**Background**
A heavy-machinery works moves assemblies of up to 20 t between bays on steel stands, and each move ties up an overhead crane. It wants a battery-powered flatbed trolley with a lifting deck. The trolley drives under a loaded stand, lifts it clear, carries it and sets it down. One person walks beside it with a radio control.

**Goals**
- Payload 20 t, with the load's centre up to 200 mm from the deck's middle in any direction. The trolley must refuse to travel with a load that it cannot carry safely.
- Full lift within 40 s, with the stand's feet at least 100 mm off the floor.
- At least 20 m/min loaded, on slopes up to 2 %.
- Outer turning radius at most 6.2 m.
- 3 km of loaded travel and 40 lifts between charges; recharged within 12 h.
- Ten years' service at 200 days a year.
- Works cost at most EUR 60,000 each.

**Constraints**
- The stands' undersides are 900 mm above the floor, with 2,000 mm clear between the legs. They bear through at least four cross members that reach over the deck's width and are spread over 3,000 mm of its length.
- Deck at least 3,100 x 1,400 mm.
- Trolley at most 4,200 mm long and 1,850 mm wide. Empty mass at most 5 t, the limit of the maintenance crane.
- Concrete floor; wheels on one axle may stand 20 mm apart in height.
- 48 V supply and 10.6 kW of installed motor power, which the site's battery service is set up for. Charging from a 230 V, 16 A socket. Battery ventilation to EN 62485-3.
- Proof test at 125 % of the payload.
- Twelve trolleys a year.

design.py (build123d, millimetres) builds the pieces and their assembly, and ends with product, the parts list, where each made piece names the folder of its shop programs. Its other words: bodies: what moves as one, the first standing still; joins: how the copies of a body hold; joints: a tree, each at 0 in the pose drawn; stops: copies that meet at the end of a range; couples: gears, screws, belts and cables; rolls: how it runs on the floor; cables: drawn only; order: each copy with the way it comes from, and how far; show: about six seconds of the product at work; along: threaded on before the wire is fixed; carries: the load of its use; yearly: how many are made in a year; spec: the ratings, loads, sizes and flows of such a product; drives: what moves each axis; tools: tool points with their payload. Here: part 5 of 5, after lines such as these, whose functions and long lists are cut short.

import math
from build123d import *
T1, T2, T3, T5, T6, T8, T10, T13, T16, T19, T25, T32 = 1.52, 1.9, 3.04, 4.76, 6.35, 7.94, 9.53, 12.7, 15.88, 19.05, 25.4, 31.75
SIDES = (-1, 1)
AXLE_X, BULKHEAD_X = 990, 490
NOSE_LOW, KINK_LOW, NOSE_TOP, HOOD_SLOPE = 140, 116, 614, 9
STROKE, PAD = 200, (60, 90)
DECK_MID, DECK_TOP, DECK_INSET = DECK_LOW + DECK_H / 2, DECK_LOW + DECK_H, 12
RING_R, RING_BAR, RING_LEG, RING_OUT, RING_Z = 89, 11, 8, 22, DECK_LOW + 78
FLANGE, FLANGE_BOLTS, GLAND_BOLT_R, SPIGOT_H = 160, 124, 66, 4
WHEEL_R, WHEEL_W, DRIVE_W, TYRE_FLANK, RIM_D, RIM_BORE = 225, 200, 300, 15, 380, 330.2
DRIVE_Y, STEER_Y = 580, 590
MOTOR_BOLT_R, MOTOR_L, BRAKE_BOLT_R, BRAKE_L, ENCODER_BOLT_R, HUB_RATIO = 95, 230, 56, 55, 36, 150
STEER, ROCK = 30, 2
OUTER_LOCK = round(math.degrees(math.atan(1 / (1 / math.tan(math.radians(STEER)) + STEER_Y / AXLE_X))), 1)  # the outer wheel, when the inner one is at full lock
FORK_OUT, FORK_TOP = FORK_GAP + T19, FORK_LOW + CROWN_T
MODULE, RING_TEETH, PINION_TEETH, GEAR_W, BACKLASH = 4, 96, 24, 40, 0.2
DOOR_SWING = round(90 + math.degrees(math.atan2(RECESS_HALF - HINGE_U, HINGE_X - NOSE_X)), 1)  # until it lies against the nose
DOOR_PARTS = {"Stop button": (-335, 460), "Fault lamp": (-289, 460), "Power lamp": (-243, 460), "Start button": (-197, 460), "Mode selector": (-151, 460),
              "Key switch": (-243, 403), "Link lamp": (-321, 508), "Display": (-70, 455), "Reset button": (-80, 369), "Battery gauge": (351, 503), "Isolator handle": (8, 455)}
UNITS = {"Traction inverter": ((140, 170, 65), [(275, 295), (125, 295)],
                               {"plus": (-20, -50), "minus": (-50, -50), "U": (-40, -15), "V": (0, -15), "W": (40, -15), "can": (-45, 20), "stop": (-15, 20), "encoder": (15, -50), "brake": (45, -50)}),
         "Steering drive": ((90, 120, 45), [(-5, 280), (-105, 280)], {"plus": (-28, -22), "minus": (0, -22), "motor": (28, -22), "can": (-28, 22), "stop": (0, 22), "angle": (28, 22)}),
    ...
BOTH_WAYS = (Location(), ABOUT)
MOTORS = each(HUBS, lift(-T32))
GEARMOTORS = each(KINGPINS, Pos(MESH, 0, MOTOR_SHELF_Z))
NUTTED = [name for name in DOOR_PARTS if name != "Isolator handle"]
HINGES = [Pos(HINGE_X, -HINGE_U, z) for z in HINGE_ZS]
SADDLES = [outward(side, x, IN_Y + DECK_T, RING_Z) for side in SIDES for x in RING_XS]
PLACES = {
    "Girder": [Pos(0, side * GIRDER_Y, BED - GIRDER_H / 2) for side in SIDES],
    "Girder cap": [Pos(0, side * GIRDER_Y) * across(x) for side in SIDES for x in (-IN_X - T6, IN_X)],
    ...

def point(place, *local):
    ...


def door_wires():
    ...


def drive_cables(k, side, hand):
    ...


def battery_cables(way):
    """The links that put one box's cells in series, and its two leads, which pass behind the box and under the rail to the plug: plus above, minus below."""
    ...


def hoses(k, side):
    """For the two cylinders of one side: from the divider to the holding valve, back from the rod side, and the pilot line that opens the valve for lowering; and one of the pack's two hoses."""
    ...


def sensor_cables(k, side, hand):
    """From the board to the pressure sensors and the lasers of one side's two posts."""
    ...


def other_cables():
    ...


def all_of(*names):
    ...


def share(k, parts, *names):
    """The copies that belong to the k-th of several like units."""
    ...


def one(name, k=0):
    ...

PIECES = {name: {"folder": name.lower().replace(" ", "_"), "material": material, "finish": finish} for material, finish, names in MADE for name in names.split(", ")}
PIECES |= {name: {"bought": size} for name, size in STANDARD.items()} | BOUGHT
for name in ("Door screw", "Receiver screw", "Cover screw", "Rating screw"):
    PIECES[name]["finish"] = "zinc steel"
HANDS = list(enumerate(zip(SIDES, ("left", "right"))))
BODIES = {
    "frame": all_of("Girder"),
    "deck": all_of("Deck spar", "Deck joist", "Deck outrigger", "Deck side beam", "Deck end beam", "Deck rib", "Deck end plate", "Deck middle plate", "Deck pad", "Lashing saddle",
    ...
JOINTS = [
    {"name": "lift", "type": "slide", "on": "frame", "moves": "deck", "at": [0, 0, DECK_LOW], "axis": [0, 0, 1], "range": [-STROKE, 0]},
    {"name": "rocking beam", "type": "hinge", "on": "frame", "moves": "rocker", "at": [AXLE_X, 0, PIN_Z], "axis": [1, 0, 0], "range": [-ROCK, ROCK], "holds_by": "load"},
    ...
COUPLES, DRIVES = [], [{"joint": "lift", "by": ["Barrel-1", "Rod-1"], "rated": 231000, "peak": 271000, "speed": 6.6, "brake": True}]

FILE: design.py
for k, (side, hand) in HANDS:
    BODIES |= {
        f"{hand} drive wheel": share(k, 2, "Drive rim", "Drive tyre", "Drive tyre band", "Drive disc", "Wheel nut", "Hub drum"),
        f"{hand} rotor": share(k, 2, "Hub sun shaft", "Motor rotor", "Brake disc"),
        f"{hand} fork": share(k, 2, "Slewing gear", "Gear screw", "Fork crown", "Fork ear", "Fork leg", "Ring guard", "Sensor magnet", "Bearing cone", "Seal sleeve", "Bearing spacer", "Axle", "Axle washer", "Axle bolt"),
        f"{hand} free wheel": share(k, 2, "Wheel rim", "Tyre", "Tyre band", "Wheel hub", "Free disc", "Bearing cup", "Hub seal"),
        f"{hand} pinion": share(k, 2, "Gearmotor shaft", "Pinion", "Pinion washer", "Pinion bolt"),
    }
    front, rear = [-AXLE_X, side * DRIVE_Y, WHEEL_R], [AXLE_X, side * STEER_Y, WHEEL_R]
    JOINTS += [
        {"name": f"{hand} drive wheel", "type": "hinge", "on": "frame", "moves": f"{hand} drive wheel", "at": front, "axis": [0, 1, 0]},
        {"name": f"{hand} rotor", "type": "hinge", "on": "frame", "moves": f"{hand} rotor", "at": list(MOTORS[k].position), "axis": [0, 1, 0]},
        {"name": f"{hand} steering", "type": "hinge", "on": "rocker", "moves": f"{hand} fork", "at": rear[:2] + [FORK_TOP], "axis": [0, 0, 1], "range": [-STEER, STEER]},
        {"name": f"{hand} pinion", "type": "hinge", "on": "rocker", "moves": f"{hand} pinion", "at": list(GEARMOTORS[k].position), "axis": [0, 0, 1]},
        {"name": f"{hand} free wheel", "type": "hinge", "on": f"{hand} fork", "moves": f"{hand} free wheel", "at": rear, "axis": [0, 1, 0]},
    ]
    COUPLES += [
        {"follows": f"{hand} rotor", "drive": f"{hand} drive wheel", "ratio": -HUB_RATIO, "between": [one("Hub sun shaft", k), one("Hub drum", k)], "unit": True},
        {"follows": f"{hand} pinion", "drive": f"{hand} steering", "ratio": -RING_TEETH / PINION_TEETH, "between": [one("Pinion", k), one("Slewing gear", k)]},
    ]
    DRIVES += [
        # 10.8 N m x 150 x 0.9 at 2650 rpm: 25 m/min
        {"joint": f"{hand} drive wheel", "by": [one("Motor stator", k), one("Motor rotor", k)], "rated": 1450, "peak": 2900, "speed": 106, "brake": True},
        # 3 N m x 500 at 2500 rpm, held to what the reducer bears (700 and 965 N m), x 4
        {"joint": f"{hand} steering", "by": [one("Gearmotor", k), one("Gearmotor shaft", k)], "rated": 2800, "peak": 3860, "speed": 7.5, "brake": True},
    ]
JOINTS += [{"name": f"lashing ring {k + 1}", "type": "hinge", "on": "deck", "moves": f"lashing ring {k + 1}", "at": list(point(saddle, 0, 0, RING_OUT)),
            "axis": [math.copysign(1, saddle.position.Y), 0, 0], "range": [0, 90], "holds_by": "hand", "slack": True} for k, saddle in enumerate(SADDLES)]


def joined(how, firsts, seconds):
    return [[a, b, how] for a in firsts for b in seconds]


def paired(how, first, second):
    """Each copy of the first piece with the copy of the second that it belongs to."""
    return [[copy, one(second, k * len(PLACES[second]) // len(PLACES[first])), how] for k, copy in enumerate(all_of(first))]


# Welds are MAG fillets. The deck plates' butt welds are bevelled at fit-up and ground flush, and are drawn square
# Screws and nuts of wheels, drives, steering and cylinders are set with thread locker and a torque wrench; they are listed as plain threads
JOINS = (
    joined("weld", all_of("Post plate", "Cross plate", "Bulkhead"), all_of("Girder", "Side beam")) + joined("weld", all_of("Hanger", "End beam"), all_of("Girder"))
    + paired("weld", "Hanger gusset", "Hanger") + [[gusset, one("Girder", k), "weld"] for gusset, k in zip(all_of("Hanger gusset"), (1, 0, 0, 1))]
    + joined("weld", all_of("End beam"), all_of("Side beam")) + joined("weld", all_of("Drive bracket"), all_of("Cross plate")[:2])
    + [join for k in (0, 1) for join in joined("weld", share(k, 2, "Cylinder seat"), share(k, 2, "Post plate")) + joined("weld", share(k, 2, "Eye boss"), [one("Cross plate", k + 1)])]
    + paired("weld", "Rock pad", "Girder") + paired("weld", "Girder cap", "Girder") + [join for name in ("Beam rib", "Beam end plate", "Sheet ledge", "Rear corner") for join in paired("weld", name, "Side beam")]
    + [[one("Battery rail", k), one("Bulkhead", bulkhead), "weld"] for k, bulkhead in enumerate((0, 1, 1, 0))]
    + [[tab, holder, "weld"] for k in (0, 1) for tab, holder in zip(share(k, 2, "Cover tab"), ("Nose-1", "Nose-1", "Bulkhead-1", "Bulkhead-1", one("Side beam", k), "Bulkhead-2", "Bulkhead-2"))]
    + joined("weld", ["Pack tray-1"], all_of("Post plate")[2:]) + joined("weld", all_of("Rear corner"), ["End beam-2"])
    + joined("weld", all_of("Nose wall"), ["Post plate-1", "End beam-1", "Nose-1"]) + joined("weld", ["Nose-1"], all_of("Side beam", "Hood"))
    + paired("weld", "Cabinet shelf", "Nose wall") + [["Lamp plate-1", "Nose wall-2", "weld"]] + joined("weld", all_of("Plug wall"), ["Post plate-2"])
    + paired("glue", "Direction plate", "Beam end plate") + paired("glue", "Name plate", "Side beam") + paired("glue", "Battery plate", "Battery front") + paired("glue", "Cabinet plate", "Door")
    + joined("glue", all_of("Side plate"), ["Nose-1"])
    + [[one("Deck sign", k), one("Deck side beam", k // 3), "glue"] for k in range(6)] + [[one("Deck sign", 6 + k), one("Deck end beam", k), "glue"] for k in (0, 1)]
    + joined("weld", all_of("Deck joist", "Deck end beam"), all_of("Deck spar")) + joined("weld", all_of("Deck end beam"), all_of("Deck side beam"))
    + paired("weld", "Deck outrigger", "Deck spar") + [join for name in ("Deck outrigger", "Deck rib", "Lashing saddle") for join in paired("weld", name, "Deck side beam")]
    + joined("weld", all_of("Deck end plate", "Deck middle plate"), all_of("Deck side beam", "Deck spar")) + paired("weld", "Deck end plate", "Deck end beam")
    + joined("weld", all_of("Deck end plate"), ["Deck middle plate-1"]) + joined("weld", ["Deck middle plate-1"], all_of("Deck joist")[1:4])
    + joined("weld", ["Deck end plate-1"], all_of("Deck joist")[:2]) + joined("weld", ["Deck end plate-2"], all_of("Deck joist")[3:])
    + [[copy, one("Deck joist", (0, 1, 3, 4)[k // 2]), "weld"] for k, copy in enumerate(all_of("Deck pad"))]
    + paired("weld", "Cylinder base", "Barrel") + paired("weld", "Cylinder flange", "Barrel") + paired("weld", "Port boss", "Barrel")
    + paired("press", "Wiper", "Gland") + paired("glue", "Slide washer", "Rod collar")
    + paired("rests", "Slide washer", "Ball seat")
    + paired("press", "Gland O-ring", "Gland")  # it is stretched into its groove
    + paired("glue", "Tyre", "Tyre band") + paired("glue", "Drive tyre", "Drive tyre band")  # their maker casts the tread onto the band's bonding agent
    + paired("press", "Tyre band", "Wheel rim") + paired("press", "Drive tyre band", "Drive rim") + paired("weld", "Drive disc", "Drive rim")
    + paired("weld", "Free disc", "Wheel rim") + paired("weld", "Free disc", "Wheel hub")
    + paired("press", "Bearing cup", "Wheel hub") + paired("press", "Hub seal", "Wheel hub") + paired("weld", "Fork leg", "Fork crown")
    + paired("weld", "Fork ear", "Fork crown") + paired("weld", "Fork ear", "Ring guard") + paired("weld", "Guard side", "Pinion guard")
    + paired("weld", "Rocker plate", "Rocker boss") + paired("press", "Rocker bush", "Rocker boss") + paired("press", "Seat dowel", "Rocker plate") + paired("press", "Shelf dowel", "Rocker plate")
    + [[dowel, one(plate, k // 2 % 2), "press"] for name, plate in (("Seat dowel", "Ring seat"), ("Shelf dowel", "Motor shelf")) for k, dowel in enumerate(all_of(name))]
    + paired("weld", "Battery front", "Battery tray") + paired("weld", "Battery back", "Battery tray") + paired("weld", "Lid bar", "Battery tray") + paired("rests", "Cell", "Battery tray")
    + joined("weld", all_of("Cabinet side", "Cabinet frame", "Cabinet foot"), ["Cabinet shell-1"]) + joined("weld", all_of("Cabinet side"), ["Cabinet frame-1"])
    + joined("weld", all_of("Hinge pin"), ["Cabinet side-1"]) + paired("weld", "Hinge socket", "Door") + paired("glue", "Door spacer", "Door") + paired("glue", "Door gasket", "Cabinet frame")
)

# Order of assembly
ABOVE, BELOW, FRONT, BEHIND = [0, 0, 1], [0, 0, -1], [-1, 0, 0], [1, 0, 0]
OFF_HOOD = [-math.sin(math.radians(HOOD_SLOPE)), 0, math.cos(math.radians(HOOD_SLOPE))]


def put(names, way=None, travel=100):
    return {"put": names, **({"from": way, "travel": travel} if way else {})}


def from_sides(name, travel=200, inward=False):
    return [put(share(k, 2, name), [0, -side if inward else side, 0], travel) for k, (side, _) in HANDS]


def group(name, steps, way, travel):
    return [{"group": name, "steps": steps}, put([f"@{name}"], way, travel)]


def chassis_steps():
    return [
        put(all_of("Girder")), put(all_of("Post plate", "Cross plate", "Bulkhead"), BELOW, 250), put(all_of("Hanger", "Rock pad"), BELOW), put(all_of("Hanger gusset"), BELOW, 250),
        put(all_of("Cylinder seat", "Eye boss"), ABOVE, 200), *from_sides("Drive bracket", 400), *from_sides("Battery rail", 450), *from_sides("Side beam"), put(["End beam-1"], FRONT), put(["End beam-2"], BEHIND),
        put(all_of("Girder cap"), BELOW), *from_sides("Beam rib"), *from_sides("Beam end plate"), put(all_of("Sheet ledge"), ABOVE), put(all_of("Pack tray", "Rear corner", "Nose wall"), BELOW, 500),
        put(all_of("Cabinet shelf", "Lamp plate"), FRONT, 350), put(["Nose-1"], FRONT, 500), put(["Hood-1"], ABOVE), *from_sides("Cover tab"), put(all_of("Plug wall"), BEHIND),
        put(all_of("Duct grommet"), FRONT, 25), *from_sides("Wall grommet", 25), *from_sides("Tray grommet", 25),
    ]


def laser_steps():
    lasers, screws = all_of("Laser sensor"), all_of("Laser screw")
    return [put(lasers[:2], BEHIND, 50), put(screws[:4], BEHIND, 50), put(lasers[2:4], FRONT, 50), put(screws[4:8], FRONT, 50), put(lasers[4:], [0, -1, 0], 50), put(screws[8:], [0, -1, 0], 50)]


def drive_steps(k, side, hand):
    out, back, mine = [0, side, 0], [0, -side, 0], lambda *names: share(k, 2, *names)
    drive = [put(mine("Hub spindle", "Hub drum", "Hub sun shaft")), put(mine("Motor stator", "Motor rotor"), back), put(mine("Motor screw"), back, 250), put(mine("Brake body", "Brake disc"), back),
             put(mine("Brake screw"), back), put(mine("Motor encoder"), back), put(mine("Encoder screw"), back, 50)]
    wheel = [put(mine("Drive rim")), put(mine("Drive disc"), out, 200), put(mine("Drive tyre", "Drive tyre band"), out, 350)]
    return [*group(f"{hand} drive", drive, out, 750), {"put": mine("Hub screw"), "path": [[0, -side * 400, 0], [0, 0, -400]]}, *group(f"{hand} front wheel", wheel, out, 400), put(mine("Wheel nut"), out, 150)]


def fork_steps(k, side, hand):
    out, back, mine = [0, side, 0], [0, -side, 0], lambda *names: share(k, 2, *names)
    both = lambda *names: [put([mine(name)[n] for name in names], way, 150) for n, way in enumerate((back, out))]
    wheel = [put(mine("Wheel hub")), put(mine("Free disc"), out, 150), put(mine("Wheel rim"), out, 250), put(mine("Tyre", "Tyre band"), out, 250), put(mine("Bearing spacer"), out, 200),
             *both("Bearing cup", "Bearing cone"), *both("Hub seal"), *both("Seal sleeve")]
    fork = [put(mine("Fork crown")), put(mine("Fork leg", "Fork ear"), BELOW), put(mine("Ring guard"), ABOVE), put(mine("Slewing gear", "Slewing race"), ABOVE), put(mine("Gear screw"), ABOVE), put(mine("Sensor magnet"), ABOVE),
            *group(f"{hand} rear wheel", wheel, BELOW, 350), put(mine("Axle"), out, 300), put(mine("Axle washer"), back, 50), put(mine("Axle bolt"), back, 50)]
    gearmotor = [put(mine("Gearmotor", "Gearmotor shaft")), *[put(mine(name), ABOVE) for name in ("Pinion", "Pinion washer", "Pinion bolt")]]
    return [{"group": f"{hand} steering unit", "steps": fork}, {"put": [f"@{hand} steering unit"], "path": [[0, 0, -SPIGOT_H - 1], [0, side * 400, 0]]}, put(mine("Race screw"), ABOVE, 160),
            *group(f"{hand} steering drive", gearmotor, BELOW, 400), put(mine("Gearmotor screw"), BELOW, 300)]


def guard_steps(k, side, hand):
    guard = [put([one("Pinion guard", k)]), put(share(k, 2, "Guard side"), BELOW)]
    return [{"group": f"{hand} guard", "steps": guard}, {"put": [f"@{hand} guard"], "path": [[0, -side * 30, 0], [0, 0, 220]]}]


def rocker_steps():
    beam = [put(["Rocker boss-1"]), put(["Rocker plate-1"], FRONT), put(["Rocker plate-2"], BEHIND), put(["Rocker bush-1"], FRONT), put(["Rocker bush-2"], BEHIND),
            put(["Grease nipple-1"], BELOW), put(all_of("Ring seat", "Motor shelf"), ABOVE, 250),
            *[put(share(k, 2, *names), way) for names in (("Seat dowel", "Shelf dowel"), ("Seat screw", "Shelf screw")) for k, way in enumerate((FRONT, BEHIND))],
            *[step for k, (side, hand) in HANDS for step in fork_steps(k, side, hand)],
            *[put(all_of(name), ABOVE, 160) for name in ("Angle sensor", "Sensor screw")],
            *[step for k, (side, hand) in HANDS for step in guard_steps(k, side, hand)],
            *from_sides("Guard screw", 30, inward=True)]
    return [*group("rear axle", beam, BELOW, 700), put(["Rocker pin-1"], BEHIND, 400), put(["Keeper-1"], ABOVE, 30), put(all_of("Keeper bolt"), BEHIND, 50)]


def cylinder_steps(k):
    mine = lambda *names: share(k, 4, *names)
    plunger = [put(mine("Piston")), put(mine("Piston O-ring"), ABOVE), put(mine("Rod"), ABOVE), put(mine("Piston screw"), BELOW), put(mine("Piston seal", "Piston wear ring"), BELOW)]
    gland = [put(mine("Gland")), put(mine("Rod seal", "Rod wear ring"), ABOVE, 130), put(mine("Wiper"), ABOVE), put(mine("Gland back-up ring"), BELOW), put(mine("Gland O-ring"), BELOW)]
    cylinder = [put(mine("Barrel")), put(mine("Cylinder flange"), ABOVE), put(mine("Port boss"), [0, -SIDES[k % 2], 0], 40), put(mine("Cylinder base"), BELOW),
                *group(f"plunger {k + 1}", plunger, ABOVE, 200),
                *group(f"sealed gland {k + 1}", gland, ABOVE, 400), put(mine("Gland screw"), ABOVE), put(mine("Holding valve"), BELOW)]
    return group(f"cylinder {k + 1}", cylinder, ABOVE, 560)


def battery_steps(k, side, hand):
    out, mine = [0, side, 0], lambda *names: share(k, 2, *names)
    box = [put(mine("Battery tray")), put(mine("Battery front"), out), put(mine("Battery back"), [0, -side, 0]), put(mine("Lid bar"), ABOVE),
           put(mine("Battery fitting", "Blanking plug", "Battery plate"), out), put(mine("Cell"), ABOVE, 460), put(mine("Battery lid"), ABOVE), put(mine("Lid screw"), ABOVE)]
    return [put(mine("Battery plug"), [side, 0, 0], 40), put(mine("Plug screw"), [-side, 0, 0], 40), *group(f"{hand} battery", box, out, 450), put(mine("Battery bolt"), out),
            put(mine("Box stop bolt"), BELOW, 50)]


def electric_steps():
    nuts = all_of("Panel nut")
    plate = [put(["Cooling plate-1"]), put(all_of(*UNITS, "Standoff"), FRONT), put(all_of("Unit screw", "Controller board"), FRONT), put(all_of("Board screw"), FRONT)]
    door = [put(["Door-1"]), put(all_of("Hinge socket"), BEHIND), put([one(name) for name in DOOR_PARTS] + ["Cabinet plate-1"], FRONT),
            put(nuts[:len(NUTTED)] + all_of("Receiver", "Handle screw", "Door spacer"), BEHIND), put(all_of("Receiver screw"), FRONT)]
    cabinet = [put(["Cabinet shell-1"]), *from_sides("Cabinet side"), put(["Cabinet frame-1"], FRONT), put(all_of("Cabinet foot"), BELOW), put(all_of("Hinge pin"), [0, -1, 0]),
               put(["Cable entry-1"], BEHIND), *group("control panel", plate, FRONT, 300), put(all_of("Plate screw"), BEHIND), put(["Door gasket-1"], FRONT),
               {"group": "fitted door", "steps": door}, {**put(["@fitted door"], ABOVE, 40), "turn": {"at": list(HINGES[0].position), "axis": ABOVE, "angle": 90}}]
    rear = [put(["Rear plate-1"]), put(all_of("Stop button", "Antenna")[1:], BEHIND), put(nuts[-5:-2], FRONT)]
    return [
        put(["Charger-1"], BELOW, 320), put(all_of("Charger screw"), [0, 1, 0], 50), put(["Charging inlet-1"], [0, -1, 0], 200), put(all_of("Inlet screw"), BEHIND, 50),
        *[put([one(name)], FRONT, 30) for name in ("Earth washer", "Earth lug", "Earth screw")], put(["Battery fuse-1"], FRONT), put(all_of("Fuse screw"), FRONT),
        put(["Beacon-1"], FRONT, 200), {"put": ["Horn-1"], "path": [[-45, 0, 0], [0, 0, -350]]}, put(nuts[-2:], BEHIND, 50),
        *group("cabinet", cabinet, FRONT, 350), put(all_of("Cabinet bolt"), BELOW, 40),
        put(all_of("Door screw"), FRONT),  # once the leads are laid into the split entry and connected, with the door open
        *group("tail", rear, BEHIND, 120), put(all_of("Rear plate screw"), BEHIND),
    ]


def deck_steps():
    deck = [put(all_of("Deck spar")), put(all_of("Deck joist", "Deck outrigger"), ABOVE, 160), *from_sides("Deck side beam"), put(["Deck end beam-1"], FRONT), put(["Deck end beam-2"], BEHIND),
            *from_sides("Deck rib"), put(["Deck middle plate-1"], ABOVE), put(all_of("Deck end plate"), ABOVE), put(all_of("Deck pad"), BELOW),
            *[put(share(k, 2, "Lashing saddle", "Lashing ring"), [0, side, 0], 150) for k, (side, _) in HANDS]]
    collar = lambda k: [put([one("Rod collar", k)]), put([one("Slide washer", k)], BELOW), put([one("Rod buffer", k)], BELOW)]
    return [put(all_of("Ball seat"), ABOVE), *[step for k in range(4) for step in group(f"lined collar {k + 1}", collar(k), ABOVE, 100)],
            *[put(all_of(name), ABOVE) for name in ("Post pad", "Rod retainer", "Rod screw")], *group("deck frame", deck, ABOVE, 200),
            put(all_of("Post washer"), BELOW, 45), put(all_of("Post bolt"), BELOW, 50)]


ORDER = [
    *chassis_steps(),
    *laser_steps(),
    *[step for k, (side, hand) in HANDS for step in drive_steps(k, side, hand)],
    *rocker_steps(),
    *[step for k in range(4) for step in cylinder_steps(k)],
    put(all_of("Flange screw"), ABOVE, 120), *[put(all_of("Pressure sensor")[k::2], [0, side, 0], 80) for k, (side, _) in HANDS],
    *[{"put": all_of("Port fitting")[k::2], "path": [[0, -side * 60, 0], [0, 0, 300]]} for k, (side, _) in HANDS],
    put(["Power pack-1"], BEHIND, 520), put(["Flow divider-1"], BEHIND, 250), put(all_of("Pack bolt"), BELOW, 40),
    *electric_steps(),
    *[step for k, (side, hand) in HANDS for step in battery_steps(k, side, hand)],
    put(all_of("Front top sheet", "Middle top sheet", "Rear top sheet"), ABOVE, 250), put(all_of("Sheet screw", "Eye bolt"), ABOVE),
    *deck_steps(),
    *from_sides("Front cover"), *from_sides("Rear cover"), *from_sides("Cover screw"), *from_sides("Direction plate"), *from_sides("Side plate"), *from_sides("Name plate"),
    put(["Rating plate-1"], FRONT), put(all_of("Rating screw"), FRONT),
    put(all_of("Deck sign")[:3], [0, -1, 0]), put(all_of("Deck sign")[3:6], [0, 1, 0]), put(["Deck sign-7"], FRONT), put(["Deck sign-8"], BEHIND),
    put(all_of("Deck prop"), OFF_HOOD), put(all_of("Prop screw"), OFF_HOOD),
]

product = {
    "name": "Battery transfer cart with lifting deck, 20 t",
    "yearly": 12,
    "pieces": PIECES,
    "bodies": BODIES,
    "joins": JOINS,
    "joints": JOINTS,
    "couples": COUPLES,
    "drives": DRIVES,
    "stops": [{"joint": "lift", "at": 0, "between": ["Piston-1", "Gland-1"]}, {"joint": "lift", "at": -STROKE, "between": ["Deck pad-1", "Front top sheet-1"]},
              {"joint": "rocking beam", "at": ROCK, "between": ["Rocker plate-1", "Rock pad-2"]}, {"joint": "rocking beam", "at": -ROCK, "between": ["Rocker plate-1", "Rock pad-1"]},
              {"joint": "door", "at": 0, "between": ["Door spacer-1", "Cabinet frame-1"]}, {"joint": "door", "at": DOOR_SWING, "between": ["Door-1", "Nose-1"]}],
    "tools": [{"on": "Deck middle plate-1", "at": [0, 0, DECK_TOP + T10], "payload_kg": 20000}],
    "carries": [{"on": all_of("Deck end plate", "Deck middle plate"), "newtons": 196200}],  # spread, or on cross members that reach over both spars
    "rolls": {"along": [-1, 0, 0], "wheels": [[f"{hand} {kind} wheel", one(tyre, k)] for kind, tyre in (("drive", "Drive tyre"), ("free", "Tyre")) for k, (_, hand) in HANDS]},
    # Rails
    #   48 V, 270 A rated, 420 A for seconds: 24 cells of 320 Ah (15.4 kWh) in two like boxes, the left one's minus through the battery fuse (300 A) to the right one's plus;
    #     left plug (320 A) - "battery plus" - main fuse (300 A) - isolator (400 A) - main contactor (400 A) - fuse box; back by the negative bar and "battery minus" to the right plug.
    #     All of it, the cell links too, is 95 mm2. Neither pole is on the chassis
    #   Pre-charge: control fuse (10 A) - pre-charge unit - the main contactor's load side. The drives' capacitors fill at 4.8 A at most; at 95 % the unit closes the main contactor
    #   24 V, 12 A: isolator - control fuse (10 A) - converter - key switch - controller board and safety relay;  5 V, 0.2 A: on the board
    #   230 V, 10 A: inlet - charger, with the inlet's earth on a screw of its own;  35 A from the charger: "charger plus" - control fuse (50 A) - isolator, and "charger minus"
    # Loads
    #   traction motors, 83 A a phase, 165 A peak: traction inverters (75 A, 150 A peak, 125 A fuses), "... U", "... V" and "... W" of 25 mm2 each;  brakes and encoders: the inverters, "... brake", "... encoder"
    #   steering motors, 20 A, and their brakes: steering drives (30 A fuses), "... steering";  angle encoders: the drives, "... angle"
    #   pump, 80 A: pump contactor (100 A fuse), "pump plus" and "pump minus" of 25 mm2; the board switches its coil through a contact of the safety relay
    #   lift valves: board, "valves";  beacon, horn, lamps and buttons: board, a cable each
    #   four pressure sensors and five lasers, 24 V, 0.5 A in all: a 4 to 20 mA input of the board each, "... pressure", "... stroke" and "beam"
    #   drives, receiver and display: the board's CAN bus;  the receiver's antenna, outside the steel: "antenna"
    # Limits
    #   the board works out the load's weight and centre, and from them the four wheels' loads, by the four cylinders' pressures; it lifts a lowered deck by 5 to weigh it before the cart may travel
    #   it stops the pump, and with it all four cylinders, bars travel and leaves only lowering at: 22 t; 160 bar in one cylinder; 7.4 t on a steered wheel, 11 t on a drive wheel
    #     or less than 0.4 t on any; two strokes 8 apart (the posts bind at 22); the rocking beam on one of its pads under a load; a sensor's loop under 3.5 mA
    #   behind that, the pack's relief valve (135 bar, 26.6 t) stalls all four cylinders together. The divider's (210 bar) only guard its sections and level the pistons at the
    #     bottom of the stroke: 20 t right over one spar asks 200 bar, so none opens and the deck stays level
    #   the load chart that follows, in t, for the load's centre at x =  -1500  -1000   -500   -250      0    250    500   1000   1500
    #                                              on the middle line     5.1   19.4     20     20     20     20   16.8   12.6    5.2
    #                                                 250 to one side     5.1   13.8   16.7   18.7     20   19.2    7.3    3.1    1.9
    #                                                 500 to one side     5.1   10.6   12.2    5.7    3.7    2.7    2.2    1.5    1.2
    # Stops
    #   three stop buttons, the radio stop and the charger's contacts ("interlock", open while it has mains) lie in series in both channels of the safety relay,
    #   which drops the main contactor, the pump contactor and the drives' safe-torque-off; the brakes then close
    #   the two contactors' mirror contacts lie in series with the reset button, so a welded contactor bars the next start
    "cables": [line for k, (side, hand) in HANDS for line in drive_cables(k, side, hand) + sensor_cables(k, side, hand) + battery_cables(BOTH_WAYS[k]) + hoses(k, side)] + other_cables() + door_wires(),
    "order": ORDER,
    "show": [
        {"move": {"lift": -STROKE}, "seconds": 1.2},
        {"move": {"roll": 700}, "seconds": 1.2},
        {"move": {"lift": 0}, "seconds": 1.2},
        {"move": {"left steering": -STEER, "right steering": -OUTER_LOCK}, "seconds": 0.7},
        {"move": {"left steering": OUTER_LOCK, "right steering": STEER}, "seconds": 1},
        {"move": {"left steering": 0, "right steering": 0}, "seconds": 0.5},
        {"move": {"roll": 0}, "seconds": 1.2},
    ],
    "spec": {"size": [3800, None, 1055], "grams": 4000000, "volts": 48, "watts": 10600,
             "loads": [{"in": "Barrel-1", "bar": 210}]},
}
